We make rehabilitation equipment and sell it to hospitals and therapy practices. They ask for a powered finger and hand therapy station, for people who can't open or close their hand after a stroke or an injury.

1. It moves each finger and the thumb separately, on a left or a right hand, with no tools for the change. Fingertips need at least 100 mm of travel and the thumb 80 mm, with one full opening and closing a second.
2. It gives up to 50 N at each digit, both ways, and measures that force. No digit may ever get more than 70 N, whatever the electronics do.
3. It suits adults and children. The forearm is supported and the wrist held. The support carries a 5 kg arm and a 200 N lean, and the station mustn't tip under either.
4. The forearm's height is set by power, from 720 mm or lower (wheelchair) to 950 mm or higher. By hand, the forearm slopes down by up to 25 degrees and the hand turns about it by 80 degrees either way. The turned hand is held against 30 N m.
5. One person rolls it between rooms and parks it. It passes a 900 mm door, is at most 1,350 mm long and weighs at most 100 kg.
6. It carries our 21.5 inch all-in-one computer (5 kg, VESA 100, USB), with a keyboard and mouse within the therapist's reach.
7. Patient and therapist can each stop all movement at once. A hand can be freed with the power off.
8. It runs on 230 V through an IEC C14 inlet, draws at most 400 W, and meets IEC 60601-1, including its stability tests.
9. Surfaces are wiped with disinfectant between patients, and pads come off for washing.
10. We expect to sell 80 a year. This is a premium product: finish and reliability come before cost.

---

## What the brief asks of the structure

Two loads govern. A digit gets 50 N while it moves at 200 mm/s or more, since it goes 100 mm out and back in a second. A person leans with 200 N on the forearm support, which ends about 730 mm in front of the column's axis. That lean runs through every joint back to the floor, so it sizes the head, the column and the base.

## Holding five digits of any size

| Choice | Option | Result |
|---|---|---|
| Contact | Jointed glove | Its joints must match each hand; one size can't serve children and adults |
| | Swinging levers | 120 mm of travel on a 120 mm lever lifts the fingertip by 120 × (1 − cos 30°) = 16 mm |
| | **Straight slides with fingertip magnets** | Only the fingertip is held, so hand size hardly matters |
| Drive | Self-locking screw | Holds the hand fast without power; a 4 mm lead needs 3,000 rpm or more |
| | **Toothed belt, 12:1 gearmotor** | Can be pushed back by hand |
| Overload | Current limit alone | The motor can peak at 80 N, over the 70 N limit |
| | **Friction hub in the pulley** | Slips at 60 N without electronics |
| Thumb | One slide moved across | Has to be refitted for each change of hand |
| | **Two fixed slides** | One slide more, but no change |
| Height | Lift the hand unit only | The screen stays down when the hand goes up by 400 mm |
| | **Lift hand unit, desk and screen** | More to lift, but the desk's weight balances the hand unit's |

So there are six slides, five in use at a time. Fingers travel 120 mm and thumbs 90 mm.

## Four motors behind four fingertips

The fingertip seats stand 22 to 23 mm apart, but the motors are 26 mm across. Setting the inner pair 16 mm behind the outer pair puts neighbouring axes √(16² + 22²) = 27.2 mm apart, which leaves 1.2 mm between cans. The outer sliders stand 16 mm further back on their carriages, so that all four fingers travel alike. The seat forks are 19.7 mm wide and pass each other.

The motor's 40 mN m × 12 × 0.8 on a 7.64 mm pulley radius gives 50 N. Its 5,700 rpm gives 380 mm/s, so 120 mm out and back takes 0.63 s plus acceleration. The hub slips at 0.46 N m / 7.64 mm = 60 N, and the belt is good for 120 N. A push of 60 N at the fingertip, 65 mm above the rail's seat, loads the single long guide block with under 4 N m; at a thumb's seat, 76 mm above it, this is about 4.5 N m.

Between carriage and slider stands a milled beam with two upright webs, 1 mm thick and 9 mm wide. At 50 N each web bends with about 25 N × 2.15 mm / 1.5 mm³ = 36 MPa, or 500 microstrain, enough for a foil gauge.

The finger sliders rise through slots 3.5 mm wide in a stainless deck. The housing's edge stands only 3.5 mm above the deck, too low to trap a finger.

## Turning and tilting the hand

The hand unit turns on a fixed 40 mm shaft with a 25 mm bore for the leads. The lean puts about 2,000 N on the front bush. That stresses the shaft at its row of index holes with 100 N m / 2,000 mm³ = 50 MPa. A 6 mm plunger locks the turn every 30 degrees, up to 90 either way; 30 N m / 20 mm = 1,500 N shears it with 53 MPa.

The tilt runs from 0 to 30 degrees. A gas spring of 1,000 N on a 27 mm lever balances about 27 N m of hand unit. An 8 mm pin at 70 mm radius locks it. A lean at the elbow end gives 200 N × 0.61 m = 122 N m, so 1,740 N and 35 MPa in the pin. The steps are 10 degrees because at 5 the holes would be 6.1 mm apart and run into each other.

## The column and what keeps it upright

Two nested aluminium tubes travel 404 mm between stops; end switches leave 400. At full height the guide pads are still 100 mm apart. A lean at the elbow end presses each pair of solid pads with 200 N × 730 / 100 = 1,460 N, about 2.2 MPa on 676 mm² of acetal. Sprung pads opposite take up play.

The lift motor's 3 N m on a Tr 16 × 4 screw of 35% efficiency gives 2π × 3 × 0.35 / 0.004 = 1,650 N, rated at 1,500. It lifts about 530 N of station, a 5 kg arm, and pad friction of 8 × 165 N × 2 × 0.2 = 530 N; the arm's leverage adds about 130 N of friction. A full lean at full height would take it over the rating, so the column is set before a session. Below 50% efficiency the screw holds by itself, so there is no brake.

The base is a 20 mm steel plate of 0.22 m², or 34 kg, on four castors. It alone holds 34 × 9.81 × 0.255 = 85 N m about the front wheels when these trail backward. Desk, computer and transformer add to this from behind.

With a single castor at the rear, the station would tip at about 100 N when pushed sideways at the raised desk. With the front pair 90 mm further back, it would tip at about 92 N when pushed forward at the top of the raised screen. Both are under 15% of its weight. The price is that four wheels can rock on an uneven floor, which three can't; this stays open, and may ask for a sprung castor. Between the front legs the plate's edge is cut straight, so that footrests 400 mm wide go in to 210 mm from the column's axis.

## Arm rests that swap by hand

The forearm lies in a padded trough behind a wrist cuff, both adjustable. Two knurled screws clamp the rest's plate to the hand unit; a lean at the elbow end pulls each with 200 × 201 / 44 / 2 = 460 N. A smaller rest for children hangs beside the column.

## Making 80 a year

Injection moulds don't pay at this number. Large covers are vacuum formed, which asks for sloping flanks and openings routed afterwards. Small covers are sintered.

| Pieces | Material | Process |
|---|---|---|
| Base plate | S235 | Laser, drilled, edges milled, powder coated |
| Column tubes | 6063-T6 | Extruded, sawn, tapped |
| Glide pads | Acetal | Laser, faced to each column's measured gap |
| Tilt yoke | S355 | Laser and bend, zinc plated |
| Chassis, neck bracket, carriages | 6061-T6 | Milled, anodised |
| Roll shaft | Stainless 303 | Turned, cross drilled |
| Force beams, forks, thumb bars | 7075-T6 | Milled |
| Sliders | Spring stainless 301 | Laser |
| Magnet seats | Stainless 430 | Turned |
| Deck, rest plates, thumb bridge | Stainless 304 | Laser, bent where needed |
| Hand unit's shells, desk | ABS | Formed hot over a tool, routed |
| Head covers, trim frames | PA12 | Sintered, painted |
| Desk frame, supply tray | S235, DC01 | Laser and bend, powder coated |

Bought parts include gearmotors, rails, belts, slip pulleys, lift motor and screw, gas spring, castors and all mains units.

## Power, leads and stopping

Mains passes an isolating transformer to a 24 V, 300 W supply and the computer. Two stop buttons on the hand unit and a third beside the keyboard open a safety relay that cuts every motor. The hand cable (8.5 mm) and USB lead (4.5 mm) run through the roll shaft. Each force gauge has a flat lead in a rolling loop of 8.5 mm radius, which strains its 18 µm copper by 0.018 / 17 = 0.1%.

## Building and servicing it

Base, column and head come first. Each slide is built on the bench, then bolted to the chassis or to the thumb bridge under it. The chassis is screwed onto the neck's bracket. Shells, seat forks, arm rests, desk and computer follow. The lower shell comes off for access to the controller board.

## Check against the brief

1. Travel, either hand: met; 120 and 90 mm. Speed: 0.63 s leaves 0.37 s for acceleration; not shown until the motor's inertia is worked in.
2. Force: 50 N isn't shown; this is the motor's rating before the slide's friction, which its peak has to cover, up to the hub's 60 N. Its heating over a session has to be worked out, or the gear ratio raised. The 60 N slip setting and the gauges are to be tested. The magnets lift off at about 55 N, a thin margin over 50; what fixes them to the fingertips isn't in the model yet.
3. Arm rests: troughs 82 and 62 mm wide inside and cuffs of 69 and 44 mm hold the two sizes; large forearms are to be tried. The 200 N lean is met by calculation in the shaft (50 MPa, tripled at its holes, against a yield of 205), the tilt's lock pin (35 against 118 in shear) and the column's pads (2.2 against about 60); the rests themselves are to be tested under it. Tipping is estimated at about 470 N on the elbow end; to be tested.
4. Height: met, 652 to 1,052 mm at the trough's pad. How close a wheelchair comes between the front castors is to be tried. Slope 30 degrees and turn 90 either way: met, in steps. Holding 30 N m: met by calculation, with 53 MPa against 135 for even mild steel in shear.
5. Door: met; the castor pedals sweep 836 mm. Length: met, about 1,180 mm from the drawn-out rest to the computer's leads. Mass: budgeted at 83 kg, though the pieces may come to 93, which leaves 7 kg; to be weighed. Castors have brake pedals.
6. Computer, keyboard and mouse: met; VESA 100, USB, and both within 250 mm of the desk's sides.
7. Stops: the relay cuts every motor, but nothing brakes the slides; how far they coast is to be worked out and tested, and if it is too far, a stop has to short their motors. The keyboard is over 600 mm behind the hand unit's two buttons, so the desk has a third one on the same relay, 130 mm to the keyboard's left; to be tried from there. Freeing a hand: no brake holds the slides; the push needed is to be tested.
8. Supply: met by calculation while the column stands still; 216 W for the slides at their peak, 7 W for the logic and 90 W for the computer make 313 W, which leaves 87 W for losses, to be measured. The lift's peak of 8 A × 24 V = 192 W would make it 505 W; an interlock, not in the model yet, has to keep the two apart. IEC 60601-1: to be tested. The station has to withstand a push of 15% of its weight, 93 × 9.81 × 0.15 = 137 N, at the raised desk and screen. Its centre of mass is estimated at 15 to 25 mm behind the column's axis. Even with all castors trailing inward, this is at least 0.25 m inside the lines between the wheels. At the top of the raised screen, 1.55 m up, the station so tips at 93 × 9.81 × 0.25 / 1.55 = 147 N, or at (912 × 0.26 − 49 × 0.39) / 1.55 = 141 N if pushed forward with a 5 kg arm on the rest. These thin margins rest on an estimate, so neither is shown: the centre of mass has to be worked out from weighed pieces, the front castors moved forward if need be, and a push tested from every side. A 10 degree tilt with the column down is met: 1.16 × tan 10° = 0.20 m at most. It wears a no-pushing sign and is moved with the column down.
9. Cleaning: pads come off; disinfectant is to be tested. The sliders' slots stay open to dirt, and need lip seals.
10. Cost: not costed. Reliability: the life of belts, slip hubs and flat leads has yet to be worked out.

Two more points are open, and the buyer has to be asked: a slide must be homed again after its hub slips, and the tilt's lock pin binds until a hand takes the arm's weight.

design.py (build123d, millimetres) builds the pieces and their assembly, and ends with product, the parts list, where each made piece names the folder of its shop programs. Its other words: bodies: what moves as one, the first standing still; joins: how the copies of a body hold; joints: a tree, each at 0 in the pose drawn; stops: copies that meet at the end of a range; loops: pins that close a linkage; couples: gears, screws, belts and cables; springs: their two ends; cables: drawn only; order: each copy with the way it comes from, and how far; show: about six seconds of the product at work; slings: cloth or cord fast to two bodies; carries: the load of its use; yearly: how many are made in a year; spec: the ratings, loads, sizes and flows of such a product; drives: what moves each axis; tools: tool points with their payload. Part 1 of 5:

FILE: design.py
"""Finger and hand therapy station: six belt-driven slides in a winged hand unit, on a wheeled lifting column with a desk and a computer."""
import math
from collections import defaultdict
from functools import cache

from build123d import *


# ---- Base
BASE_Z, BASE_T, BASE_EDGE, BASE_BREAK, INLAY_T = 118, 20, 5, 0.5, 2
BASE_TOP = BASE_Z + BASE_T
BASE_HALF = [(-115, -105, 60), (-384, -264, 40), (-345, -341, 40), (-5, -199, 120), (296, -383, 40), (346, -313, 40), (125, -132, 80)]
INLAY_IN = 22  # the inlay keeps so far from the plate's edge
CASTORS = [((280, -319), -35, 20), ((280, 319), 35, 35), ((-320, -280), -153, -42), ((-320, 280), 153, 25)]  # place, way of its arm, way it trails
WHEEL_D, WHEEL_W, WHEEL_GAP, WHEEL_DISC, TRAIL = 100, 19, 28, 84, 34
STEM, STEM_DEPTH, SPACER_D = 10, 14, 30
BUMPER_T, BUMPER_R, BUMPER_BACK = 8, 55, 48
CASTOR_TOP = BASE_Z - BUMPER_T

# ---- Lifting column
LIFT_RANGE = (-14, 390)  # from stop to stop; the end switches cut the motor 2 before each. At its lowest the collar leaves 27 over the base
FOOT_T, FOOT_NOTCH, INNER, OUTER = 8, (12, 5), (146, 108, 20), (166, 122, 23)  # length, width, corner
GROOVES, GROOVE = (-9, 0, 9), (3, 0.8)
INNER_WALL, OUTER_BORE, CAGE_PLAY = 4, (152, 114, 18), 0.7
GLIDE, GLIDE_EDGE, SPRUNG_W, SPRUNG_PLAY = (26, 13), (51, 32), 14, 0.1  # the solid pads between the tubes, how far they reach in x and y, and the sprung pads opposite
PAD_SPRING, PAD_POCKET, PAD_LEAD_IN = (10, 5.2, 0.4, 1.6), 10.2, 0.7  # three disc springs DIN 2093 B 10: outside, inside, thickness, fitted height
OUTER_Z, COLLAR_H, COLLAR_LIP, COLLAR_WALL, COLUMN_FACE = (184, 721), 12, 3, 1.5, OUTER[0] / 2
CAP_T, CAP_SPIGOT, GUIDE_T, GUIDE_SKIRT = 3, 14, 6, 20
CAP_Z, SPIGOT_Z = OUTER_Z[1] + CAP_T, OUTER_Z[1] - CAP_SPIGOT
INNER_Z = (BASE_TOP + FOOT_T, SPIGOT_Z + LIFT_RANGE[0] - GUIDE_T)
COLLAR_SCREWS = [(x, y) for x in (-79.5, 79.5) for y in (-20, 20)]
PORTS, PORT_BOSS, PORT_CORE = [(x, y) for x in (-57, 57) for y in (-38, 38)], 14, 6.8
CAP_HOLES = [(x, y) for x in (-58, 28) for y in (-42, 42)]
CAP_END_Y, CAP_SIDE_X, CAP_SCREW_Z = 24, (-26, 10), SPIGOT_Z + 6
LIFT_AXIS, LIFT_SCREW, LIFT_LEAD, LIFT_JOURNAL = (20, -10), 16, 4, 10  # Tr 16 x 4
THRUST_D, THRUST_BORE, THRUST_TOP, THRUST_R, NUT_L, STOP_RING = 42, 22, 614, 16, 28, (20, 10)
THRUST_HOLES = [(THRUST_R * x, THRUST_R * y) for x, y in ((1, 0), (0, 1), (-1, 0), (0, -1))]
GEARBOX_H, GEARBOX_HUB, GEARBOX_HOLES = 48, 17, [(-19, -14), (19, -14), (0, 31)]
LIFT_CAN, LIFT_CAN_D, LIFT_LEAD_AT, LIFT_LEAD_SLOT = (-46, 10), 50, (-59, 715), 10  # the lift motor's lead comes in from behind at this z, and drops at this x
HUB_Z = SPIGOT_Z - GEARBOX_H - GEARBOX_HUB
LIFT_THREAD = HUB_Z - THRUST_TOP + NUT_L + LIFT_RANGE[1]
STRIP, STRIP_Y, STRIP_SCREWS, STRIP_MAGNET = (20, 8, 415), 44, (-6, 6), (4, 3)  # the end switches

# ---- Desk, frame and computer
FRAME_T, FRAME_HALF, FRAME_X, FRAME_DROP, FRAME_EDGE = 4, 225, (-372, 44), 72, 30
FRAME_BREAK = 0.3  # the desk frame's open edges are broken by this much
CROSS, CROSS_PORT = (25, 40, 2), 12  # the frame's cross member: width, height, wall; the holes in its rear wall
DESK_Z, DESK_SHEET, DESK_T, EDGE_BAND = CAP_Z + FRAME_T, 12, 11.8, (1.5, 6.5)  # the sheet thins as it is formed
DESK_TOP = DESK_Z + DESK_T
DESK_HALF = [(-444, 0, 900), (-366, -372, 48), (40, -377, 70), (137, -166, 42), (83, -102, 30)]
DESK_FOLD, DESK_DROOP, DESK_FOLD_R = ((36, -377), (84, -102)), 31, 50
DESK_SCREWS = [(x, y) for x in (-362, -170, 20) for y in (-195, 195)]
TRAY_AT, TRAY_RIM, TRAY_LIP, TRAY_DEPTH = (-217, 297), [(-112, -46, 14), (112, -46, 14), (84, 46, 14), (-84, 46, 14)], 9, 62
BOX_X, BOX_T, BOX_SCREWS, BOX_SCREW_Z = (-352, -112), 1.5, (-336, -128), 678
BOX_Z, BOX_HALF = DESK_Z - FRAME_DROP, FRAME_HALF - FRAME_T
BOX_UNITS = {"Power supply": ((-163, 145), (86, 130, 43)), "Stop relay": ((-190, 10), (90, 45, 40)), "Lift controller": ((-190, -110), (110, 70, 32)), "Fuse block": ((-268, 10), (50, 40, 25)),
             "USB isolator": ((-262, 54), (60, 30, 22)), "Brake chopper": ((-190, -178), (94, 41, 35))}
TRANSFORMER_AT, TRANSFORMER, TRANSFORMER_FEET = (-278, 145), (130, 58), [(50, 0), (-25, -43), (-25, 43)]
INLET_AT, INLET_HOLE = (-75, 686), (48, 28)  # IEC 60320 C14 module
GLAND_AT, GLAND, GLAND_WAYS, BOX_NOTCH = (-140, 700), 25, 3.4, (36, 14)  # M25 x 1.5
BOX_BUSH_AT, BOX_BUSH, LEAD_CLIP_AT, LEAD_CLIP = (66, 671), 20, (22, 711), (16, 22)  # the head's leads leave the tray at this y and z, and are clipped to the column at this x and z
EARTH_AT, FRAME_EARTH_AT = (-280, -75), (-300, 706)  # x, y in the tray; x, z in the frame's near flange
DESK_STOP, STOP_PORT = (-40, -275), (-200, 706, 8)  # the desk's stop button: x, y; its lead's hole in the frame's near flange: x, z, diameter
POST_X, POST, POST_TOP, POST_FOOT, POST_FOOT_T, POST_PORT = -278, (40, 80), 1062, 170, 10, 31
POST_Z, POST_WALL, POST_BOLTS = DESK_TOP + POST_FOOT_T, 3, [(44, -47), (44, 47), (-58, 0)]
JACK_AT, JACK_D = (62, 0), 19  # the USB socket in the post's foot
VESA, VESA_T, VESA_Z, VESA_BOLTS = 100, 6, 997, (-35, 35)  # VESA 100
SCREEN_X, SCREEN_W, SCREEN_Z, SCREEN_CHIN, SCREEN_EDGE = -208, 492, (852, 1156), 21, 14
SCREEN_BACK, SCREEN_PLUG = POST_X + POST[0] / 2 + VESA_T, (-135, 977)
KEYBOARD, KEYBOARD_AT, MOUSE_AT = (132, 286, 14), (-103, 14), (-10, 214)
CLIP_AT, CLIP_DROP, CLIP_TURN, PLUG_SLEEVE = (-338, -207), 17, 25, 11

# ---- Head: tilt and roll
AXIS_Z, TILT_AT, TILT_RANGE, TILT_PIN, TILT_BUSH = 590, (120, 554), 30, 16, (18, 24, 1)  # the bush: outside, flange, its thickness
LOCK_R, LOCK_START, TILT_STEP, LOCK_PIN, LOCK_STEM, LOCK_LIFT = 70, 113, 10, 8, 5, 6.5
LOCK_NOSE, LOCK_SPRING, LOCK_THREAD = 24, (7.4, 0.8, 22), 9  # the spring: outside, wire, fitted length
CRANK_R, CRANK_START, CRANK_T, STRUT_TOP, BALL_STUD = 28, 190, 8, (100, 668), 11
STRUT, STRUT_SOCKET, STRUT_NUT, STRUT_TAKE_UP = (22, 10, 78), 18, 4, 4  # the gas spring: tube, rod, tube's end from its ball; its socket, lock nut and free thread
BLOCK_X, BLOCK_W, BLOCK_Z, TILT_PLAY = (86, 137), 51.5, (538, 635), 0.7  # the block's end play between the bushes takes up the scatter of the bent yoke
YOKE_T, YOKE_BACK, YOKE_SCREWS = 5, (642, 682), [(y, z) for y in (-15, 15) for z in (651, 673)]
BLOCK_HALF = BLOCK_W / 2
YOKE_HALF = BLOCK_HALF + TILT_PLAY / 2 + TILT_BUSH[2] + YOKE_T
CRANK_Y, SLEEVE_Y = -YOKE_HALF - 1 - CRANK_T, (LOCK_NOSE + LOCK_SPRING[2] - YOKE_HALF, YOKE_HALF + 1)
UPPER_STUD = BALL_STUD - CRANK_Y - YOKE_HALF
SHAFT_D, SHAFT_BORE, SHAFT_COLLAR, SHAFT_START, SHAFT_PIN_X = 40, 25, 48, 88, 128  # 40 h8
LEAD_GATE, CHEEK_GATE, PANEL_WINDOW = (106, 24), (118, 578, 608), (111, 10)  # the leads' way into the shaft: end and height; through the far cheek: end, from, to; up to the keypad: x, diameter
LEAD_CLAMP_Z, LEAD_CLAMP_T, LEAD_CLAMP_SCREWS = (649, 661), 6, (105, 114)
NECK_D, NECK_X, FLANGE_D, FLANGE_T, FLANGE_R = 54, (143, 222), 70, 10, 30
BUSH_D, BUSH_L, BUSH_FLANGE, ROLL_RANGE, END_PLAY = 44, 20, (50, 2), 90, 0.2
BRACKET_T, BRACKET_HALF, BRACKET_END, BRACKET_Z = 12, 42, 273, (552, 624)
SHAFT_END = NECK_X[1] + BRACKET_T + BUSH_FLANGE[1] + END_PLAY
EAR_W, EAR_T, EAR_SCREW_R = 12, 3, 16.5
PLUNGER_X, PLUNGER_SEAT, PLUNGER_PIN, PLUNGER_LIFT, INDEX_STEP = 174, 26, 6, 7, 30
HEAD_HALF, HEAD_NOSE, HEAD_TAPER, HEAD_BACK, HEAD_WALL, HEAD_R, FLOOR_X, FLOOR_LIP = 72, (142, 40), 96, 25, 2.5, 150, 124, 1  # HEAD_R: the covers' top edge, about the tilt pin
SHROUD_X, SHROUD_Z, SHROUD_HALF, SHROUD_T, SHROUD_WALL, SHROUD_SCREW_Y = (58, 94), (636, 723), 68, 3, 2, 10
BELLOWS_X, BELLOWS_Z, BELLOWS_FOLDS, BELLOWS_T = (COLUMN_FACE + SHROUD_T, 98), (689, 701), 5, 0.3
HEAD_SLOPE, HEAD_SCREWS, PANEL_Z, PANEL = ((142, 637), (99, 704)), [(131.5, 8), (131.5, 20)], 669, (56, 48)
NOSE_SCREW = (20, 33)  # y, and height over the roll axis

# ---- Shells of the hand unit; their heights count from the rim
RIM_Z, WALL, LIP, LIP_H, LIP_DRAFT, PLATEAU, BELLY, PAN = 548, 3, 4, 9, 2, 81, 62, 27
RIM_HALF = [(157, -88, 14), (196, -121, 20), (336, -141, 10), (360, -168, 8), (335, -199, 8), (336, -216, 10), (393, -293, 18), (481, -283, 8), (485, -268, 3), (507, -263, 9), (487, -120, 6), (550, -91, 16)]
WING_SWEEP, WING_SLOPE, WING_ROOT = 25, 15, (384, -72, 80)
LEDGE_AT = (96, 61)  # the ledge of the thumb track is this high at this distance from the middle
WINDOW_X, WINDOW_HALF, NECK_NOTCH, THUMB_SLOT = (310, 470), 48, 188.5, 5
WING_BOSS, SIDE_GLUE, BELLY_GLUE, RIM_FLANGE, RIM_PLAY = 16, 0.1, 0.15, (0.5, 4), 0.5
STOP_AT, STOP_HOLE, STOP_DEPTH = (514, 31), 22.3, 45  # x and height on the side of the nose; the hole of a 22 mm panel button, and its depth behind the wall
SHELL_SCREW, WING_SCREW, DIMPLE, TRIM_T = (277, 55), (415, 243), (20, 12, 4), 3  # the dimple: mouth, floor, depth
SEAM_SCREWS = {"Flank block": (1, 208, -4.5, 8, 5), "Wing block": (5, 352, -5.5, 30, 16)}  # edge of the rim, x, height, lean of the lower and the upper wall
SEAM_EAR = (4.3, 5.5, 8, 3.5)  # the lobe round the flank's screw: how far it reaches up and down, its half width at the seam and at its tip
BELLY_SCREWS = [(x, k * y) for x, y in (SHELL_SCREW, (410, 24)) for k in (-1, 1)]

# ---- Slides; u runs along the track from the motor's axis, v across it, w up from the rail's seat
FINGER_STROKE, THUMB_STROKE, THUMB_SWEEP, THUMB_X = 120, 90, 16, 444
THUMB_IN = 35
FINGERS = {"index": (304, -39, 398), "middle": (288, -17, 376), "ring": (288, 17, 376), "little": (304, 39, 398)}  # motor's x, y; carriage's x
INNER_FINGERS, OUTER_FINGERS = ("middle", "ring"), ("index", "little")
CARRIER_W, CARRIER_T, CARRIER_BACK, STROKE_START, RAIL_OVER = 20, 6, 14, 20, 2.5  # the rail runs on so far past each end of the stroke
BUFFER_T, LUG_H, LUG_T = 3, 9, (7, 3)  # the lugs behind the buffers, at their thick and their thin place
RAIL, RAIL_PITCH, GUIDE, GUIDE_HOLES = (9, 6.5), 20, (40, 20, 10), [(u, v) for u in (12, 28) for v in (-7.5, 7.5)]  # MGN9H
MOTOR_D, MOTOR_L, MOTOR_PILOT, MOTOR_SHAFT, MOTOR_HOLES = 26, 75, 10, 6, [(8.5, 5), (-8.5, -5)]
BELT_PITCH, TIP_R, BELT_BACK, BELT_W, BELT_LOW, PULLEY_D, PULLEY_TEETH = 3, 7.26, 1.27, 6, 14.5, 18, 16  # 3GT, good for 120 N
SLIP_HUB, SLIP_SLEEVE, SLIP_W, SLIP_SCREW_W = 16, 9, (2.5, 7.5), 5  # the drive pulley's friction hub
IDLER_PIN, IDLER_POST, IDLER_GAP, IDLER_SLIDE, SENSOR_AT, HOME_MAGNET = 4, 10, 13.5, (-2, 1.5), (14, -7.5), (3, 2)
CARRIAGE_TOP, CARRIAGE_SEAT, HOME_U = 21, 12.3, SENSOR_AT[0] - STROKE_START
BEAM_U, BEAM_W, BEAM_LOW, BEAM_TOP, BEAM_WINDOW, BEAM_WEB = (-2, 32), 9, 14, 32, (18, 25.5), 1
BEAM_SCREWS, BLADE_SCREWS, BLADE_SCREW_W = (6, 24), (3, 27), 28.5
GRIP_D, GRIP_V, GRIP_FLANK, GRIP_SLIT = 2, TIP_R - 0.2, TIP_R - 0.06, 1.4
GRIP_TEETH, GRIP_GAPS = [2 + k * BELT_PITCH for k in (0, 1, 5, 6, 7, 11, 12)], ((6.8, 15.2), (24.8, 33.2))  # the other six teeth lie in the gaps
BLADE_T, BLADE_POST, BLADE_SHIFT = 2, (5, 13), 16  # the outer sliders stand so much further back on their beams, so that all four travel alike
SEAT_PIN, SEAT_D, MAGNET, FORK_DROOP = (-10, 65), 16, (13, 4.5), 25
BLADE_V, BLADE_FOOT = BEAM_W / 2 + BLADE_T / 2, (BLADE_SCREW_W - 5, BLADE_SCREW_W + 5)
SEAT_FLOOR, SEAT_POCKET, SEAT_EAR, SEAT_EYE = 2, 2, 2.2, 2.1
FORK_HALF, FORK_T, FORK_THROAT, FORK_DROP, FORK_LUG, FORK_EYE, TANG = 4, 1.7, 10, 13, 5, 3.1, 6  # the fork sits on a tang of its slider, FORK_DROP from the hinge
LEDGE_W, THUMB_POST, ARM_T = 39, (-8, 6), 5
ARM_LOW, ARM_TOP = LEDGE_W + 4, LEDGE_W + 18
ARM_SCREWS = [(-3.5, ARM_TOP - 4.5), (1.5, ARM_LOW + 3.5)]
BAR_V, BAR_W, BAR_T, BAR_GUIDE, BAR_KNOB, BAR_TRAVEL = -9, 12, TANG, 65, 27, 25  # the post stands under the bar's middle, not its outer end
BAR_PIN = (-55, ARM_TOP + BAR_T + FORK_DROP)
RIBBON_T, RIBBON_R, RIBBON_LOW, RIBBON_W, RIBBON_V = 0.1, 8.5, 23.5, 29, 17.5  # the force beams' flat leads, their rolling bend, and their height on a finger's and a thumb's carriage
RIBBON_WALL, RIBBON_CLIP, ANCHOR_U, ANCHOR_SLIT = (27, 155), (10, 7, 2), (35, 40), (5.6, 0.8)

# ---- Chassis of the hand unit
CHASSIS_Z, CHASSIS_T, DOWEL_SLIP = BRACKET_Z[0] + BRACKET_T, 12, 5.1
CHASSIS_TOP = CHASSIS_Z + CHASSIS_T
CHASSIS_HALF = [(244, -66, 8), (292, -66, 6), (300, -72, 6), (330, -72, 6), (340, -66, 6), (400, -66, 8), (412, -49, 6), (500, -49, 6), (507, -43, 6), (528, -43, 5)]
FOOT_SCREWS, FOOT_DOWELS = [(x, y) for x in (252, 266) for y in (-30, 30)], [(259, -16), (259, 16)]
BRIDGE_T, BRIDGE_SCREWS, CABLE_DROP = 4, [(466, -27), (466, 27)], (424, 440, 20)
DECK_X, DECK_HALF_W, DECK_T, DECK_SCREWS = (282, 503), 59, 2.5, [(340, -54), (340, 54), (497, -17), (497, 17)]
DECK_POST, DECK_SEAT, DECK_SLOT = 50, 3, (304, 448, 458)  # its standoffs stand so deep in the chassis; where the slots begin, and where the inner and the outer ones end
DECK_Z = CHASSIS_TOP - DECK_SEAT + DECK_POST
DUCT_X, DUCT, DUCT_WALL, DUCT_SCREWS = (261, 412), (12, 19), 1.5, [(267, -9.5), (267, 9.5)]
HAND_CABLE, USB_LEAD, PANEL_LEAD, LIFT_CABLE = 8.5, 4.5, 3, 6
BOARD_AT, BOARD, BOARD_CORNER, BOARD_GAP = (362, 0), (76, 140, 1.6), 3, 20
BOARD_HOLES = [(x, y) for x in (-31, 31) for y in (-62, 62)]
CHANNELS = {"far thumb": -50, "little": -30, "ring": -10, "middle": 10, "index": 30, "near thumb": 50}  # the y of each slide's strip on the board
SOCKETS = {"motor": (-32, 0), "home": (-11, -5.5), "beam": (-11, 4.5)}  # from the middle of a strip
SUPPLY_SOCKET_Y, USB_SOCKET_Y, STOP_SOCKET, SOCKET_PEGS = 10, -8, (33, 38), (33.3, 3.85)
SHELL_POST, BELLY_POST = RIM_Z + PLATEAU - WALL - CHASSIS_TOP, CHASSIS_Z - RIM_Z + BELLY - WALL
SEAT_BLOCK_X, SEAT_BLOCK_HALF, SEAT_BLOCK_SCREW, CLAMP_POST, CLAMP_ARM_Z = (509, 527), 43, 30, 12, (596, 610)

# ---- Arm rests; from the underside of the plate's front edge
REST_AT, CHILD_AT = (460, 0, 631), (4, -105, 601)
PLATE_T, PLATE_HALF, PLATE_NOTCH = 5, [(6, -50, 3), (0, -56, 3), (0, -90, 4), (100, -90, 18), (108, -34, 20), (136, -12, 11)], (23, 73, 6)  # a notch's end, x and y, and its width
CLAMP_AT, CLAMP_SEAT = (REST_AT[0] + PLATE_NOTCH[0], PLATE_NOTCH[1]), (10.5, 1.5)
KEYHOLE_X, KEYHOLE_Y, PEG_D, PEG_L, PEG_HEAD = (50, 62), 24, 5, PLATE_T + 0.2, 8
ROD_D, ROD_Y, ROD_Z, ROD_BLOCKS, ROD_BLOCK, ROD_SEAT, ROD_BLOCK_SCREW = 10, 36, 15.5, (12, 100), (8, 92, 18), 5, 18
SLIDE_X, SLIDE_HALF, SLIDE_H, SLIDE_KNOB, SADDLE_T, SADDLE_HALF, SADDLE_SCREWS = (16, 71), 49, 16, 25, 2, 49, [(58, -16), (58, 16)]
SADDLE_Z, APEX, CUFF_SLOT, CUFF_Z, CUFF_KNOB_Z, CUFF_PEG = ROD_Z + SLIDE_H / 2, (33, 78), (35, 55), 28, 37, 10  # the knob's lowest and highest place; the peg stands so far over it
BAND_PLAY, BAND_W, BAND_TOP, BAND_RIVET = 0.4, 28, 86, 80
BAND_HALF = SADDLE_HALF - SADDLE_T - BAND_PLAY
CUFF_HALF, CUFF_H, CUFF_T, CUFF_R, CUFF_X, STRAP_W, STRAP_T = BAND_HALF - SADDLE_T, 87, 10, (18, 24), (-6, 48), 25, 1.5
CUFF_TOP, CHILD_CUFF_HALF, CHILD_CUFF_R, CHILD_CUFF_X = CUFF_Z + SADDLE_T + CUFF_H, 32, (12, 12), (-6, 70)
PIVOT_X, PIVOT_PIN, PIVOT_SPIGOT, PIVOT_WASHER, BOSS_D, BOSS_H, SWING_RANGE = 120, 16, 14, (22, 2), 26, 24, 40
SWING_EARS, SWING_SLIT, SWING_BOLT, SWING_STOP_R, SWING_STOP = (25, 18), 1.5, (-18, -13), 20, 4
ARM_END, ARM_W, ARM_Z, CHANNEL_W, CHANNEL_FLOOR, ARM_SLOT, POST_REACH = 78, 24, (-22, -3), 18, 4, (33, 58), 100
TROUGH_Z, TROUGH_T, POST_D, POST_KEY, POST_SCREW, CHILD_POST = 24, 3, 24, (14, 4), 7, 45
TROUGHS = {"adult": dict(x=(109, 243), half=50, r=30, top=84, straps=(132, 222), post=PIVOT_X + POST_REACH, liner=(96, 249), liner_t=6, liner_top=106, buckle=160),
           "child": dict(x=(112, 192), half=42, r=24, top=75, straps=(162,), post=PIVOT_X + CHILD_POST, liner=(110, 198), liner_t=8, liner_top=104, buckle=75)}
RIVET_DROP, SCALLOP = 19, (150, 204, 57)  # the scallop ends where the bend begins, 11 short of its depth
STRAPS = {"adult": (TROUGHS["adult"]["half"], TROUGHS["adult"]["top"] - RIVET_DROP, 128.5, 40, 10), "child": (TROUGHS["child"]["half"], TROUGHS["child"]["top"] - RIVET_DROP, TROUGHS["child"]["liner_top"], 24, 10),
          "cuff": (BAND_HALF, BAND_RIVET, CUFF_TOP, 31, 6)}  # half width of what it is riveted to, rivet's height, height and radius inside, tail
HOLDER_T, HOLDER_X, HOLDER_DROP, SLIDE_BORE, CLIP_T, CLIP_PAD_T = 3, (-37, 21), 80, ROD_D + 0.05, 1.5, 3


# ======== Drawing aids
UP, DOWN, AHEAD, BACK, FAR, NEAR = (0, 0, 1), (0, 0, -1), (1, 0, 0), (-1, 0, 0), (0, 1, 0), (0, -1, 0)
CLEAR = {3: 3.4, 4: 4.5, 5: 5.5, 6: 6.6, 8: 9}
SUNK_HEAD = 2.24  # ISO 10642, times the thread
CUT, KEEP = Mode.SUBTRACT, Mode.INTERSECT


def sin(degrees):
    return math.sin(math.radians(degrees))


def cos(degrees):
    return math.cos(math.radians(degrees))


def tan(degrees):
    return math.tan(math.radians(degrees))


def polar(r, degrees, centre=(0, 0)):
    return centre[0] + r * cos(degrees), centre[1] + r * sin(degrees)


def grid(xs, ys):
    return [(x, y) for x in xs for y in ys]


def pair(v):
    return -v, v


def outline(corners, plane=Plane.XY):
    """A face from its corners (x, y) or (x, y, radius)."""
    points, runs = [Vector(c[0], c[1]) for c in corners], []
    for k, p in enumerate(points):
        r = corners[k][2] if len(corners[k]) > 2 else 0
        a, b = (points[k - 1] - p).normalized(), (points[(k + 1) % len(points)] - p).normalized()
        half = a.get_angle(b) / 2
        runs.append((p + a * (r / tan(half)), p + (a + b).normalized() * (r / sin(half) - r), p + b * (r / tan(half))) if r else (p, p, p))
    edges = []
    for (a, m, b), following in zip(runs, runs[1:] + runs[:1]):
        if (a - b).length > 1e-6:
            edges.append(Edge.make_three_point_arc(a, m, b))
        if (following[0] - b).length > 1e-6:
            edges.append(Edge.make_line(b, following[0]))
    face = Face(Wire(edges))
    return plane * (face if face.normal_at().Z > 0 else -face)


def both_sides(half):
    """The corners of an outline that is symmetric about y = 0, from those on the near side."""
    return half + [(c[0], -c[1], *c[2:]) for c in reversed(half) if c[1]]


def inset(corners, by):
    """The corners of an outline moved inward."""
    points = [Vector(c[0], c[1]) for c in corners]
    sense = math.copysign(1, sum(a.cross(b).Z for a, b in zip(points, points[1:] + points[:1])))
    moved = []
    for k, p in enumerate(points):
        a, b = (p - points[k - 1]).normalized(), (points[(k + 1) % len(points)] - p).normalized()
        q = p + Vector(-a.Y - b.Y, a.X + b.X) * (sense * by / (1 + a.dot(b)))
        r = corners[k][2] if len(corners[k]) > 2 else 0
        moved.append((q.X, q.Y, max(r - by * math.copysign(1, sense * a.cross(b).Z), 0.5) if r else 0))
    return moved


def oblong(x0, x1, y0, y1, r=0):
    return [(x0, y0, r), (x1, y0, r), (x1, y1, r), (x0, y1, r)]


def octagon(length, width, corner, r=4):
    x, y = length / 2, width / 2
    return both_sides([(-x, corner - y, r), (corner - x, -y, r), (x - corner, -y, r), (x, corner - y, r)])


def prism(corners, start, end, axis="Z", mode=Mode.ADD):
    """Extrudes an outline along an axis. Its corners are (x, y) for Z, (x, z) for Y and (y, z) for X."""
    plane = {"Z": Plane.XY.offset(start), "Y": Plane.XZ.offset(-start), "X": Plane.YZ.offset(start)}[axis]
    extrude(outline(corners, plane), end - start, dir={"Z": UP, "Y": FAR, "X": AHEAD}[axis], mode=mode)


def block(x0, x1, y0, y1, z0, z1, r=0, mode=Mode.ADD):
    prism(oblong(x0, x1, y0, y1, r), z0, z1, mode=mode)


def boss(d, at, way, length, mode=Mode.ADD):
    add(Solid.make_cylinder(d / 2, length, Plane(at, z_dir=way)), mode=mode)


def turned(profile, plane=Plane.XY, mode=Mode.ADD):
    """Revolves a profile of (radius, height) or (radius, height, fillet) about the plane's normal."""
    add(plane * Solid.revolve(outline(profile, Plane.XZ), 360, Axis.Z), mode=mode)


def holes(d, points, way, depth, sink=0, counterbore=None):
    """Drills from each point along the way. sink: diameter of a 90 degree countersink; counterbore: (diameter, depth)."""
    mouth = [(sink / 2, 0), (d / 2, (sink - d) / 2)] if sink else [(counterbore[0] / 2, 0), (counterbore[0] / 2, counterbore[1]), (d / 2, counterbore[1])] if counterbore else [(d / 2, 0)]
    tool = Solid.revolve(outline([(0, 0), *mouth, (d / 2, depth), (0, depth)], Plane.XZ), 360, Axis.Z)
    add([Plane(p, z_dir=way) * tool for p in points], mode=CUT)


def sunk_holes(thread, points, way, depth):
    holes(CLEAR[thread], points, way, depth, sink=SUNK_HEAD * thread)


def level(points, z):
    return [(p[0], p[1], z) for p in points]


def shifted(points, by):
    return [(p[0] + by[0], p[1] + by[1], *p[2:]) for p in points]


def slot(a, b, width):
    """The corners of a slot with round ends whose centres are a and b."""
    a, b = Vector(*a), Vector(*b)
    u = (b - a).normalized() * (width / 2)
    v = Vector(-u.Y, u.X)
    return [(p.X, p.Y, width / 2) for p in (a - u - v, b + u - v, b + u + v, a - u + v)]


def arc_slot(centre, r, start, end, width, plane=Plane.XY):
    """The face of a curved slot with round ends."""
    w, mid = width / 2, (start + end) / 2
    tip = lambda a, turn: polar(w, a + turn, polar(r, a, centre))
    arcs = [(polar(r + w, start, centre), polar(r + w, mid, centre), polar(r + w, end, centre)), (tip(end, 0), tip(end, 90), tip(end, 180)),
            (polar(r - w, end, centre), polar(r - w, mid, centre), polar(r - w, start, centre)), (tip(start, 180), tip(start, 270), tip(start, 0))]
    return plane * Face(Wire([Edge.make_three_point_arc(*a) for a in arcs]))


def strip(path, t, r):
    """The section of a bent sheet: the path is one face, the thickness lies to its left, r is the inside radius (or a corner's third number)."""
    points, one, other = [Vector(p[0], p[1]) for p in path], [], []
    for k, p in enumerate(points):
        a = (p - points[k - 1]).normalized() if k else (points[1] - p).normalized()
        b = (points[k + 1] - p).normalized() if k < len(points) - 1 else a
        q, turn = p + Vector(-a.Y - b.Y, a.X + b.X) * (t / (1 + a.dot(b))), a.cross(b).Z
        inner = path[k][2] if len(path[k]) > 2 else r
        radii = (0, 0) if abs(turn) < 1e-9 else (inner + t, inner) if turn > 0 else (inner, inner + t)
        one.append((p.X, p.Y, radii[0]))
        other.append((q.X, q.Y, radii[1]))
    return one + other[::-1]


def faceted(facets, r, under=0):
    """A convex body bounded by facets (point, outward normal), its edges rounded to r; under: how far its surface lies below theirs."""
    core = Solid.make_box(3000, 3000, 3000, Plane((-1500, -1500, -1500)))
    for point, normal in facets:
        n = Vector(normal).normalized()
        core = core.split(Plane(Vector(point) - n * r, z_dir=n), keep=Keep.BOTTOM)
    return core.offset_3d([], r - under)


def flank(a, b, lean, back=LIP):
    """The facet that stands a little behind the rim's edge from a to b, and leans inward going up (going down if lean is negative)."""
    along = (Vector(b[0], b[1]) - Vector(a[0], a[1])).normalized()
    out = Vector(along.Y, -along.X)
    return Vector(a[0], a[1]) - out * back, out * cos(lean) + Vector(0, 0, sin(lean))


def facet(a, b, c):
    """The facet through three points that run anticlockwise as seen from outside."""
    return Vector(a), (Vector(b) - Vector(a)).cross(Vector(c) - Vector(a))


def far_side(facets):
    return [(Vector(p[0], -p[1], p[2]), Vector(n[0], -n[1], n[2])) for p, n in ((tuple(p), tuple(n)) for p, n in facets)]


# ======== Base and castors
def make_base_plate():
    """With the front castors trailing inward the station stands against 470 N on the elbow end of the rest. It carries the signs against pushing and stepping."""
    with BuildPart() as plate:
        prism(both_sides(BASE_HALF), 0, BASE_T)
        fillet(plate.faces().sort_by(Axis.Z)[-1].edges(), BASE_EDGE)
        chamfer(plate.faces().sort_by(Axis.Z)[0].edges(), BASE_BREAK)
        holes(STEM, level([c[0] for c in CASTORS], 0), UP, STEM_DEPTH + 0.2)
        holes(CLEAR[8], level(PORTS, BASE_T), DOWN, BASE_T)
    return plate.part


def make_base_inlay():
    with BuildPart() as inlay:
        prism(inset(both_sides(BASE_HALF), INLAY_IN), 0, INLAY_T)
        prism(inset(octagon(*INNER), -1.5), 0, INLAY_T, mode=CUT)
    return inlay.part


def make_bumper():
    with BuildPart() as bumper:
        prism(both_sides([(-BUMPER_BACK, -BUMPER_R, 4), (BUMPER_R, -BUMPER_R + 5, BUMPER_R - 6)]), 0, BUMPER_T)
        holes(SPACER_D + 0.5, [(0, 0, 0)], UP, BUMPER_T)
    return bumper.part


def make_castor_spacer():
    """It lies in the bumper, so that the castor is tightened on steel."""
    with BuildPart() as spacer:
        boss(SPACER_D, (0, 0, 0), UP, BUMPER_T)
        holes(STEM + 0.5, [(0, 0, 0)], UP, BUMPER_T)
    return spacer.part


def make_castor_stem():
    with BuildPart() as stem:
        turned([(0, 78), (7, 78), (7, CASTOR_TOP - 4), (19, CASTOR_TOP - 4), (19, CASTOR_TOP), (STEM / 2, CASTOR_TOP), (STEM / 2, BASE_Z + STEM_DEPTH - 1), (STEM / 2 - 1, BASE_Z + STEM_DEPTH), (0, BASE_Z + STEM_DEPTH)])
    return stem.part


def make_castor_housing():
    axle = (TRAIL, 0, WHEEL_D / 2)
    with BuildPart() as housing:
        turned([(0, 48), (22, 48, 10), (23, CASTOR_TOP - 4.2, 3), (0, CASTOR_TOP - 4.2)])
        prism([(-10, 45), (TRAIL, 22, 20), (TRAIL + 26, 40), (TRAIL + 30, 92, 12), (TRAIL - 2, CASTOR_TOP - 7, 10), (0, CASTOR_TOP - 5)], *pair(WHEEL_GAP / 2 - 1), "Y")
        for way in (NEAR, FAR):
            boss(WHEEL_D + 3, Vector(axle) + Vector(way) * (WHEEL_GAP / 2 - 1), way, 20, CUT)
        holes(14.1, [(0, 0, CASTOR_TOP)], DOWN, CASTOR_TOP - 77.9)
        holes(10.1, [Vector(axle) + Vector(0, -20, 0)], FAR, 40)
    return housing.part


def make_castor_pedal():
    with BuildPart() as pedal:
        prism([(TRAIL + 26, 40), (TRAIL + 38, 30, 5), (TRAIL + 52, 58, 20), (TRAIL + 42, 86, 5), (TRAIL + 29.5, 85.5)], *pair(WHEEL_GAP / 2 - 1), "Y")
        prism(both_sides([(TRAIL + 38, -12), (TRAIL + 51, -12), (TRAIL + 51, -25, 2), (TRAIL + 64, -21, 9)]), 58, 64)
    return pedal.part


def make_castor_wheels():
    a, b, r = WHEEL_GAP / 2, WHEEL_GAP / 2 + WHEEL_W, WHEEL_D / 2
    tyre = [(5, a), (r, a, 4), (r, b, 6), (WHEEL_DISC / 2, b), (WHEEL_DISC / 2, b - 3), (0, b - 3)]
    with BuildPart() as wheels:
        turned([(p[0], -p[1], *p[2:]) for p in reversed(tyre)] + tyre, Plane.XZ)
    return wheels.part


def make_castor_disc():
    with BuildPart() as disc:
        turned([(0, 0), (WHEEL_DISC / 2, 0), (WHEEL_DISC / 2, 3.5, 2), (19, 4.5), (18, 3.5), (10, 5.5, 20), (0, 5.5)])
    return disc.part


# ======== Lifting column
def grooved(length, width, corner):
    """A column tube's outside, with its lengthwise grooves."""
    half = octagon(length, width, corner)[:4]
    w, d = GROOVE
    notches = [(x + dx, dy - width / 2) for x in GROOVES for dx, dy in ((-w / 2, 0), (-w / 4, d), (w / 4, d), (w / 2, 0))]
    return both_sides(half[:2] + notches + half[2:])


def make_column_foot():
    with BuildPart() as foot:
        prism(inset(octagon(*INNER), -1), 0, FOOT_T)
        block(*pair(FOOT_NOTCH[0] / 2), -INNER[1], FOOT_NOTCH[1] - INNER[1] / 2, 0, FOOT_T, 3, CUT)
        holes(CLEAR[8], level(PORTS, 0), UP, FOOT_T)
        sunk_holes(5, level(shifted(THRUST_HOLES, LIFT_AXIS), 0), UP, FOOT_T)
    return foot.part


def make_inner_tube():
    length = INNER_Z[1] - INNER_Z[0]
    with BuildPart() as tube:
        prism(grooved(*INNER), 0, length)
        prism(inset(octagon(*INNER, 7), INNER_WALL), 0, length, mode=CUT)
        for p in level(PORTS, 0):
            boss(PORT_BOSS, p, UP, length)
        holes(PORT_CORE, level(PORTS, 0), UP, length)
        holes(8, level(PORTS, 0), UP, 22)
        holes(8, level(PORTS, length), DOWN, 22)
    return tube.part


def make_outer_tube():
    z0, z1 = OUTER_Z
    wall, screw = COLUMN_FACE - OUTER_BORE[0] / 2, CAP_SCREW_Z - z0
    with BuildPart() as tube:
        prism(grooved(*OUTER), 0, z1 - z0)
        prism(octagon(*OUTER_BORE), 0, z1 - z0, mode=CUT)
        sunk_holes(6, [(COLUMN_FACE, y, screw) for y in pair(CAP_END_Y)], BACK, wall)
        holes(CLEAR[6], [(-COLUMN_FACE, y, screw) for y in pair(CAP_END_Y)], AHEAD, wall)
        holes(3, level(COLLAR_SCREWS, 0), UP, 10)
        holes(6, [(COLUMN_FACE, y, z - z0) for y, z in YOKE_SCREWS], BACK, wall)
        holes(4, [(COLUMN_FACE, y, screw) for y in pair(SHROUD_SCREW_Y)], BACK, wall)
        prism(lift_lead_notch(), -COLUMN_FACE, wall + 1 - COLUMN_FACE, "X", CUT)
        holes(CLEAR[6], [(x, -OUTER[1] / 2, screw) for x in CAP_SIDE_X], FAR, (OUTER[1] - OUTER_BORE[1]) / 2)
    return tube.part


def lift_lead_notch():
    """In the top of the outer tube's rear wall."""
    return oblong(*pair(LIFT_LEAD_SLOT / 2), LIFT_LEAD_AT[1] - LIFT_LEAD_SLOT / 2 - OUTER_Z[0], CAP_Z + 10 - OUTER_Z[0], 4)


def glide_seats(z, upper):
    """The eight pads of one level: each one's place on the inner tube, z outward, and its width. The narrow ones are sprung:
    they lean the outer tube forward and to one side against the solid ones, which so carry the arm's load without any play."""
    (reach_x, reach_y), sprung_end = GLIDE_EDGE, 1 if upper else -1
    ends = [(Plane((k * INNER[0] / 2, y, z), x_dir=FAR, z_dir=(k, 0, 0)), w) for k, w in ((sprung_end, SPRUNG_W), (-sprung_end, GLIDE[0])) for y in pair(reach_y - w / 2)]
    return ends + [(Plane((x, k * INNER[1] / 2, z), x_dir=AHEAD, z_dir=(0, k, 0)), w) for k, w in ((1, SPRUNG_W), (-1, GLIDE[0])) for x in pair(reach_x - w / 2)]


GLIDE_GAP, GLIDE_WINDOW = (OUTER_BORE[0] - INNER[0]) / 2, GLIDE[1] + 0.2
SPRUNG_T, SPRUNG_FLOOR = GLIDE_GAP - SPRUNG_PLAY, GLIDE_GAP - PAD_SPRING[3]


def glide_windows(z, upper):
    for seat, width in glide_seats(z, upper):
        extrude(outline(oblong(*pair(width / 2 + 0.1), *pair(GLIDE_WINDOW / 2)), seat), GLIDE_GAP, mode=CUT)


def make_glide_pad():
    """It bears from tube to tube. The pads are faced to the gaps that are measured on each pair of coated tubes."""
    with BuildPart() as pad:
        block(*pair(GLIDE[0] / 2), *pair(GLIDE[1] / 2), 0, GLIDE_GAP, 1)
    return pad.part


def make_sprung_pad():
    """It slides on its chamfered face. Its springs press with 165 N, and with 105 N after 0.2 of wear; under more load its back meets the tube."""
    half, c = GLIDE[1] / 2, PAD_LEAD_IN
    with BuildPart() as pad:
        prism([(c - half, 0), (half - c, 0), (half, c), (half, SPRUNG_T), (-half, SPRUNG_T), (-half, c)], *pair(SPRUNG_W / 2), "X")
        holes(PAD_POCKET, [(0, 0, SPRUNG_T)], DOWN, SPRUNG_T - SPRUNG_FLOOR)
    return pad.part


def make_pad_spring():
    outside, inside, t, high = PAD_SPRING
    cone = high / 3 - t
    with BuildPart() as stack:
        turned([(outside / 2, 0), (outside / 2, t), (inside / 2 + 0.2, t + cone), (outside / 2, t + 2 * cone), (outside / 2, high - cone), (inside / 2, high),
                (inside / 2, high - t), (outside / 2 - 0.2, high - t - cone), (inside / 2, 2 * t + cone), (inside / 2, cone)])
    return stack.part


def make_column_collar():
    """It caps the outer tube's end. Its inner sleeve is the cage of the lower pads, and touches neither tube."""
    with BuildPart() as collar:
        prism(inset(octagon(*OUTER), -COLLAR_WALL), -COLLAR_LIP, COLLAR_H - COLLAR_LIP)
        chamfer(collar.faces().sort_by(Axis.Z)[0].edges(), COLLAR_WALL)
        prism(inset(octagon(*OUTER), -0.3), 0, COLLAR_H, mode=CUT)
        prism(inset(octagon(*OUTER_BORE), CAGE_PLAY), 0, GUIDE_SKIRT)
        chamfer(collar.faces().sort_by(Axis.Z)[-1].edges(), 0.5)
        prism(inset(octagon(*INNER), -CAGE_PLAY), -COLLAR_LIP, GUIDE_SKIRT, mode=CUT)
        glide_windows(GLIDE_WINDOW / 2, False)
        sunk_holes(3, level(COLLAR_SCREWS, -COLLAR_LIP), UP, COLLAR_LIP)
    return collar.part


def make_top_guide():
    """The cage of the upper pads; it carries the magnet for the end switches."""
    with BuildPart() as guide:
        prism(inset(octagon(*OUTER_BORE), CAGE_PLAY), -GUIDE_SKIRT, GUIDE_T)
        chamfer(guide.faces().sort_by(Axis.Z)[-1].edges(), 1)
        prism(inset(octagon(*INNER), -CAGE_PLAY), -GUIDE_SKIRT, 0, mode=CUT)
        prism(octagon(INNER[0] - 2 * INNER_WALL, INNER[1] - 2 * INNER_WALL, 39), 0, GUIDE_T, mode=CUT)
        glide_windows(-GLIDE_WINDOW / 2, True)
        sunk_holes(8, level(PORTS, GUIDE_T), DOWN, GUIDE_T)
        holes(STRIP_MAGNET[0] + 0.1, [(0, INNER[1] / 2 - INNER_WALL, GUIDE_T / 2)], FAR, STRIP_MAGNET[1])
    return guide.part


def make_switch_strip():
    """It hangs from the cap; its two reed switches pass the top guide's magnet."""
    with BuildPart() as bar:
        block(*pair(STRIP[0] / 2), *pair(STRIP[1] / 2), -STRIP[2], 0, 1)
        holes(4, [(x, 0, 0) for x in STRIP_SCREWS], DOWN, 12)
    return bar.part

def make_column_cap():
    z = CAP_SCREW_Z - OUTER_Z[1]
    with BuildPart() as cap:
        prism(octagon(*OUTER), 0, CAP_T)
        prism(inset(octagon(*OUTER_BORE), 0.15), -CAP_SPIGOT, 0)  # milled to suit each batch of tube
        prism(slot((-COLUMN_FACE, 0), (LIFT_LEAD_AT[0], 0), LIFT_LEAD_SLOT), -CAP_SPIGOT, CAP_T, mode=CUT)
        holes(6, level(CAP_HOLES, CAP_T), DOWN, CAP_T + CAP_SPIGOT)
        holes(CLEAR[6], level(shifted(GEARBOX_HOLES, LIFT_AXIS), CAP_T), DOWN, CAP_T + CAP_SPIGOT, counterbore=(11, 8))
        holes(CLEAR[4], [(x, STRIP_Y, CAP_T) for x in STRIP_SCREWS], DOWN, CAP_T + CAP_SPIGOT, counterbore=(8, 8))
        for k in (-1, 1):
            holes(6, [(k * (OUTER_BORE[0] / 2 - 0.15), y, z) for y in pair(CAP_END_Y)], (-k, 0, 0), 16)
        holes(6, [(x, 0.15 - OUTER_BORE[1] / 2, z) for x in CAP_SIDE_X], FAR, 15)
    return cap.part


def make_thrust_tube():
    length = THRUST_TOP - INNER_Z[0]
    with BuildPart() as tube:
        boss(THRUST_D, (0, 0, 0), UP, length)
        holes(THRUST_BORE, [(0, 0, 0)], UP, length)
        holes(5, level(THRUST_HOLES, 0), UP, 15)
        holes(5, level(THRUST_HOLES, length), DOWN, 15)
    return tube.part


def make_lift_nut():
    with BuildPart() as nut:
        turned([(LIFT_SCREW / 2, -NUT_L), (THRUST_BORE / 2 - 0.2, -NUT_L), (THRUST_BORE / 2 - 0.2, 0), (THRUST_D / 2, 0), (THRUST_D / 2, 10), (LIFT_SCREW / 2, 10)])
        holes(CLEAR[5], level(THRUST_HOLES, 0), UP, 10)
    return nut.part


def make_lift_screw():
    r, journal, end = LIFT_SCREW / 2 - 0.05, LIFT_JOURNAL / 2 - 0.01, -LIFT_THREAD - STOP_RING[1] - 2
    with BuildPart() as screw:
        turned([(0, end), (journal - 0.5, end), (journal, end + 0.5), (journal, -LIFT_THREAD), (r, -LIFT_THREAD), (r, 0), (journal, 0), (journal, 15), (0, 15)])
        holes(4, [(0, -10, z) for z in (8, -LIFT_THREAD - STOP_RING[1] / 2)], FAR, 20)
    return screw.part


def make_stop_ring():
    """Pinned on the lift screw's end, it meets the nut: the upper stop is steel on bronze."""
    with BuildPart() as ring:
        boss(STOP_RING[0], (0, 0, 0), DOWN, STOP_RING[1])
        holes(LIFT_JOURNAL, [(0, 0, 0)], DOWN, STOP_RING[1])
        holes(4, [(0, -STOP_RING[0] / 2, -STOP_RING[1] / 2)], FAR, STOP_RING[0])
    return ring.part


def make_lift_motor():
    with BuildPart() as motor:
        block(-28, 28, -24, 40, -GEARBOX_H, 0, 9)
        boss(LIFT_CAN_D, (*LIFT_CAN, 0), DOWN, 150)
        holes(22.1, [(0, 0, -GEARBOX_H)], UP, 30)
        holes(6, level(GEARBOX_HOLES, 0), DOWN, 13)
    return motor.part


def make_lift_hub():
    with BuildPart() as hub:
        boss(22, (0, 0, 0), UP, GEARBOX_HUB + 30)
        holes(LIFT_JOURNAL, [(0, 0, 0)], UP, 16, sink=LIFT_JOURNAL + 1)
        holes(4, [(0, -11, 8)], FAR, 22)
    return hub.part


# ======== Desk, supply and computer
def desk_skin(under):
    """All that lies more than 'under' below the desk's top, which droops toward its two horns."""
    a, b = (Vector(*p, DESK_T) for p in DESK_FOLD)
    along = (b - a).normalized()
    droop = [(a, Vector(along.Y, -along.X) * sin(DESK_DROOP) + Vector(0, 0, cos(DESK_DROOP)))]
    return faceted([((0, 0, DESK_T), UP), *droop, *far_side(droop)], DESK_FOLD_R, under)


def tray_place(side):
    return Pos(TRAY_AT[0], side * TRAY_AT[1]) * Rot(0, 0, 90 + 90 * side)


def make_desk():
    with BuildPart() as desk:
        prism(both_sides(DESK_HALF), -80, DESK_T + 1)
        add(desk_skin(0), mode=KEEP)
        add(desk_skin(DESK_T), mode=CUT)
        for side in (-1, 1):
            extrude(tray_place(side) * outline(inset(TRAY_RIM, TRAY_LIP - 0.3)), DESK_T, dir=UP, mode=CUT)
        holes(CLEAR[6], level(shifted(POST_BOLTS, (POST_X, 0)), 0), UP, DESK_T)
        holes(JACK_D + 3, level(shifted([JACK_AT], (POST_X, 0)), 0), UP, DESK_T)
        holes(3.3, level(DESK_SCREWS, 0), UP, 9.5)
        holes(13, level(CAP_HOLES, 0), UP, 4.5)
        holes(STOP_HOLE, [(*DESK_STOP, 0)], UP, DESK_T, counterbore=(30, DESK_T - WALL))  # the stop button's contacts go up into the wide part
    return desk.part


def make_desk_edging():
    with BuildPart() as band:
        prism(inset(both_sides(DESK_HALF), -EDGE_BAND[0]), -80, DESK_T + 1)
        prism(both_sides(DESK_HALF), -80, DESK_T + 1, mode=CUT)
        add(desk_skin(0.3), mode=KEEP)
        add(desk_skin(EDGE_BAND[1]), mode=CUT)
    return band.part


def make_desk_tray():
    with BuildPart() as tray:
        for wall, mode in ((0, Mode.ADD), (2, CUT)):
            mouth = inset(TRAY_RIM, TRAY_LIP + wall)
            floor = [(x, y, 10 - wall) for x, y, _ in inset(mouth, 7)]
            loft([outline(floor, Plane.XY.offset(wall - TRAY_DEPTH)), outline(mouth)], ruled=True, mode=mode)
        prism(TRAY_RIM, 0, 2)
        fillet(tray.faces().sort_by(Axis.Z)[-1].outer_wire().edges(), 1.5)
        prism(inset(TRAY_RIM, TRAY_LIP + 2), 0, 2, mode=CUT)
    return tray.part


def frame_flange():
    """The desk frame as seen from the side: its flanges are deep beside the supply tray."""
    (x0, x1), (b0, b1) = FRAME_X, BOX_X
    return [(x0, 0), (x0, -FRAME_EDGE, 4), (b0 - 6, -FRAME_EDGE, 4), (b0, -FRAME_DROP, 5), (b1, -FRAME_DROP, 5), (b1 + 40, -FRAME_EDGE, 10), (x1, -FRAME_EDGE, 5), (x1, 0)]


def make_desk_frame():
    with BuildPart() as frame:
        prism(strip([(FRAME_HALF, -FRAME_DROP), (FRAME_HALF, 0), (-FRAME_HALF, 0), (-FRAME_HALF, -FRAME_DROP)], FRAME_T, FRAME_T), *FRAME_X, "X")
        prism(frame_flange(), *pair(FRAME_HALF), "Y", KEEP)
        holes(CLEAR[6], level(CAP_HOLES, 0), DOWN, FRAME_T)
        holes(CLEAR[4], level(DESK_SCREWS, 0), DOWN, FRAME_T)
        holes(8.7, level(shifted(POST_BOLTS, (POST_X, 0)), 0), DOWN, FRAME_T)  # for M6 clinch nuts
        holes(JACK_D + 3, level(shifted([JACK_AT], (POST_X, 0)), 0), DOWN, FRAME_T)
        holes(CLEAR[4], [(FRAME_EARTH_AT[0], -FRAME_HALF, FRAME_EARTH_AT[1] - DESK_Z)], FAR, FRAME_T)
        holes(STOP_PORT[2], [(STOP_PORT[0], -FRAME_HALF, STOP_PORT[1] - DESK_Z)], FAR, FRAME_T)
        holes(CLEAR[5], [(x, -FRAME_HALF, BOX_SCREW_Z - DESK_Z) for x in BOX_SCREWS], FAR, 2 * FRAME_HALF)
    return frame.part


def make_cross_member():
    """Welded under the frame and to both its flanges, and screwed to the column: it carries the flanges in bending and in torsion. Its origin is on the column's rear face, under the frame."""
    (width, high, wall), screw, relief = CROSS, CAP_SCREW_Z - CAP_Z, FRAME_T
    ports = [(0, LIFT_LEAD_AT[1] - CAP_Z), *((y, screw) for y in pair(CAP_END_Y))]
    with BuildPart() as member:
        prism(oblong(-width, 0, -high, 0, wall), *pair(BOX_HALF), "Y")
        prism(oblong(wall - width, -wall, wall - high, -wall), *pair(BOX_HALF), "Y", CUT)
        prism([(-BOX_HALF, -high), (BOX_HALF, -high), (BOX_HALF, -relief), (BOX_HALF - relief, 0), (relief - BOX_HALF, 0), (-BOX_HALF, -relief)], -width, 0, "X", KEEP)
        holes(CROSS_PORT, [(-width, y, z) for y, z in ports], AHEAD, wall)
        holes(CROSS_PORT, [(0, *ports[0])], BACK, wall)
        holes(CLEAR[6], [(0, y, z) for y, z in ports[1:]], BACK, wall)
    return member.part


def make_member_bush():
    """It lines the lift lead's way through both walls of the cross member and into the outer tube's notch. Its origin is under its flange."""
    bore, r, nose, width = LIFT_CABLE / 2 + 0.5, CROSS_PORT / 2 - 0.2, LIFT_LEAD_SLOT / 2 - 0.4, CROSS[0] - 0.3
    with BuildPart() as bush:
        turned([(bore + 0.6, -1.5), (r + 2, -1.5), (r + 2, 0), (r, 0), (r, width - 0.5), (r - 0.5, width), (nose, width), (nose, width + 6), (bore, width + 6), (bore, -0.9)])
    return bush.part


def make_snap_bush(hole, sheet):
    """It lines a hole for leads; the sheet lies between z = 0 and its thickness."""
    r = hole / 2
    with BuildPart() as bush:
        turned([(r - 1.3, -3), (r - 0.3, -3), (r + 0.5, -0.05), (r, -0.05), (r, sheet), (r + 1.5, sheet), (r + 1.5, sheet + 1.5, 0.7), (r - 1.3, sheet + 1.5, 0.7)])
    return bush.part


def make_lead_clip():
    """It holds the head's three leads, one over the other, on the column's side."""
    length, width = LEAD_CLIP
    with BuildPart() as clip:
        block(*pair(length / 2), *pair(width / 2), 0, 1, 2)
        prism(arch(width / 2 - 1, 1, HAND_CABLE + 3, 1.5, 2), -4, 4, "X")
    return clip.part


def unit_feet(name):
    """Where the screws of a unit in the supply tray go, from its middle."""
    length, width, _ = BOX_UNITS[name][1]
    return [(k * (length / 2 - 12), k * (width / 2 - 10)) for k in (-1, 1)]


def make_supply_tray():
    (x0, x1), high, corner = BOX_X, CAP_Z - BOX_Z - 0.5, 2 * BOX_T + 2
    with BuildPart() as tray:
        prism(strip([(x0, high), (x0, 0), (x1, 0), (x1, high)], BOX_T, BOX_T), *pair(BOX_HALF - corner), "Y")
        prism(strip([(-BOX_HALF, 36), (-BOX_HALF, 0), (BOX_HALF, 0), (BOX_HALF, 36)], BOX_T, BOX_T), x0 + corner, x1 - corner, "X")
        holes(6.4, [(x, -BOX_HALF, BOX_SCREW_Z - BOX_Z) for x in BOX_SCREWS], FAR, 2 * BOX_HALF)
        for name, (at, _) in BOX_UNITS.items():
            holes(CLEAR[4], level(shifted(unit_feet(name), at), 0), UP, BOX_T)
        prism(shifted(oblong(*pair(INLET_HOLE[0] / 2), *pair(INLET_HOLE[1] / 2), 1), (INLET_AT[0], INLET_AT[1] - BOX_Z)), x0, x0 + BOX_T, "X", CUT)
        holes(GLAND + 0.5, [(x0, GLAND_AT[0], GLAND_AT[1] - BOX_Z)], AHEAD, BOX_T)
        prism(oblong(*pair(BOX_NOTCH[0] / 2), high - BOX_NOTCH[1], high + 10, 5), x1 - BOX_T, x1, "X", CUT)
        holes(BOX_BUSH, [(x1, BOX_BUSH_AT[0], BOX_BUSH_AT[1] - BOX_Z)], BACK, BOX_T)
        holes(CLEAR[4], level([EARTH_AT], 0), UP, BOX_T)
        holes(CLEAR[5], level(shifted(TRANSFORMER_FEET, TRANSFORMER_AT), 0), UP, BOX_T)
        for k in range(-2, 3):  # cooling slots under the supply
            prism(shifted(slot((15 * k, -35), (15 * k, 35), 4), BOX_UNITS["Power supply"][0]), 0, BOX_T, mode=CUT)
        for k in range(8):  # and behind the transformer
            prism(slot((72 + 15 * k, 20), (72 + 15 * k, 52), 4), x0, x0 + BOX_T, "X", CUT)
    return tray.part


def make_cable_gland():
    """It closes in two halves round the computer's four leads, which keep their plugs."""
    with BuildPart() as gland:
        with BuildSketch():
            RegularPolygon(14.5, 6, major_radius=False)
        extrude(amount=6)
        turned([(0, -9), (GLAND / 2, -9), (GLAND / 2, 9), (14, 9), (14, 28, 5), (0, 28)])
        holes(18, [(0, 0, -9)], UP, 21)
        holes(6, level(grid(pair(GLAND_WAYS), pair(GLAND_WAYS)), 28), DOWN, 16)
    return gland.part


def make_edge_guard():
    half, deep = BOX_NOTCH[0] / 2, BOX_NOTCH[1]
    with BuildPart() as guard:
        block(*pair(half + 3), -deep - 3, 10, -1.2, BOX_T + 1.2, 8)
        block(*pair(half + 4), -deep - 4, 10, 0, BOX_T, mode=CUT)
        block(*pair(half), -deep, 10, 0, BOX_T, 5)
        block(*pair(half - 1.5), 1.5 - deep, 10, -2, 4, 3.5, CUT)
        block(*pair(half + 4), 0, 11, -2, 4, mode=CUT)
    return guard.part


def make_box_unit(name):
    length, width, high = BOX_UNITS[name][1]
    with BuildPart() as unit:
        block(*pair(length / 2), *pair(width / 2), 0, high, 2)
        block(-length / 2 + 6, length / 2 - 6, -width / 2, -width / 2 + 8, high - 12, high, mode=CUT)
        holes(4, level(unit_feet(name), 0), UP, 8)
    return unit.part


def make_transformer():
    d, high = TRANSFORMER
    with BuildPart() as transformer:
        turned([(0, 0), (d / 2, 0), (d / 2, high, 6), (0, high)])
        holes(5, level(TRANSFORMER_FEET, 0), UP, 10)
    return transformer.part


def make_mains_inlet():
    w, h = INLET_HOLE[0] / 2, INLET_HOLE[1] / 2
    with BuildPart() as inlet:
        prism(oblong(*pair(w + 2), *pair(h + 2), 2), -2.5, 0, "X")
        prism(oblong(*pair(w - 0.1), *pair(h - 0.1), 1), 0, 34, "X")
        for k in (-1, 1):
            prism([(BOX_T + 0.05, k * (w - 0.1)), (BOX_T + 0.05, k * (w + 0.5)), (7, k * (w - 0.1))], -4, 4)
        prism(oblong(8, 21, -9, 9, 1), -6, -2.5, "X")
        prism(oblong(-21, 3, -8, 8, 2), -2.5, 15, "X", CUT)
    return inlet.part


def make_mains_connector():  # IEC 60320 C13
    with BuildPart() as connector:
        prism(oblong(*pair(12.02), *pair(8.02), 2), -3, 15, "X")
        loft([outline(oblong(-14, 14, -10, 10, 3), Plane.YZ.offset(-3)), outline(oblong(-6, 6, -6, 6, 5), Plane.YZ.offset(-30))])
    return connector.part


def make_mains_plug():
    with BuildPart() as plug:
        turned([(0, 0), (18.5, 0, 2), (18.5, 19), (14, 34, 6), (PLUG_SLEEVE / 2, 38), (PLUG_SLEEVE / 2, 58, 1), (0, 58)])  # CEE 7/7
        for y in pair(9.5):
            boss(4.8, (0, y, 0), DOWN, 19)
    return plug.part
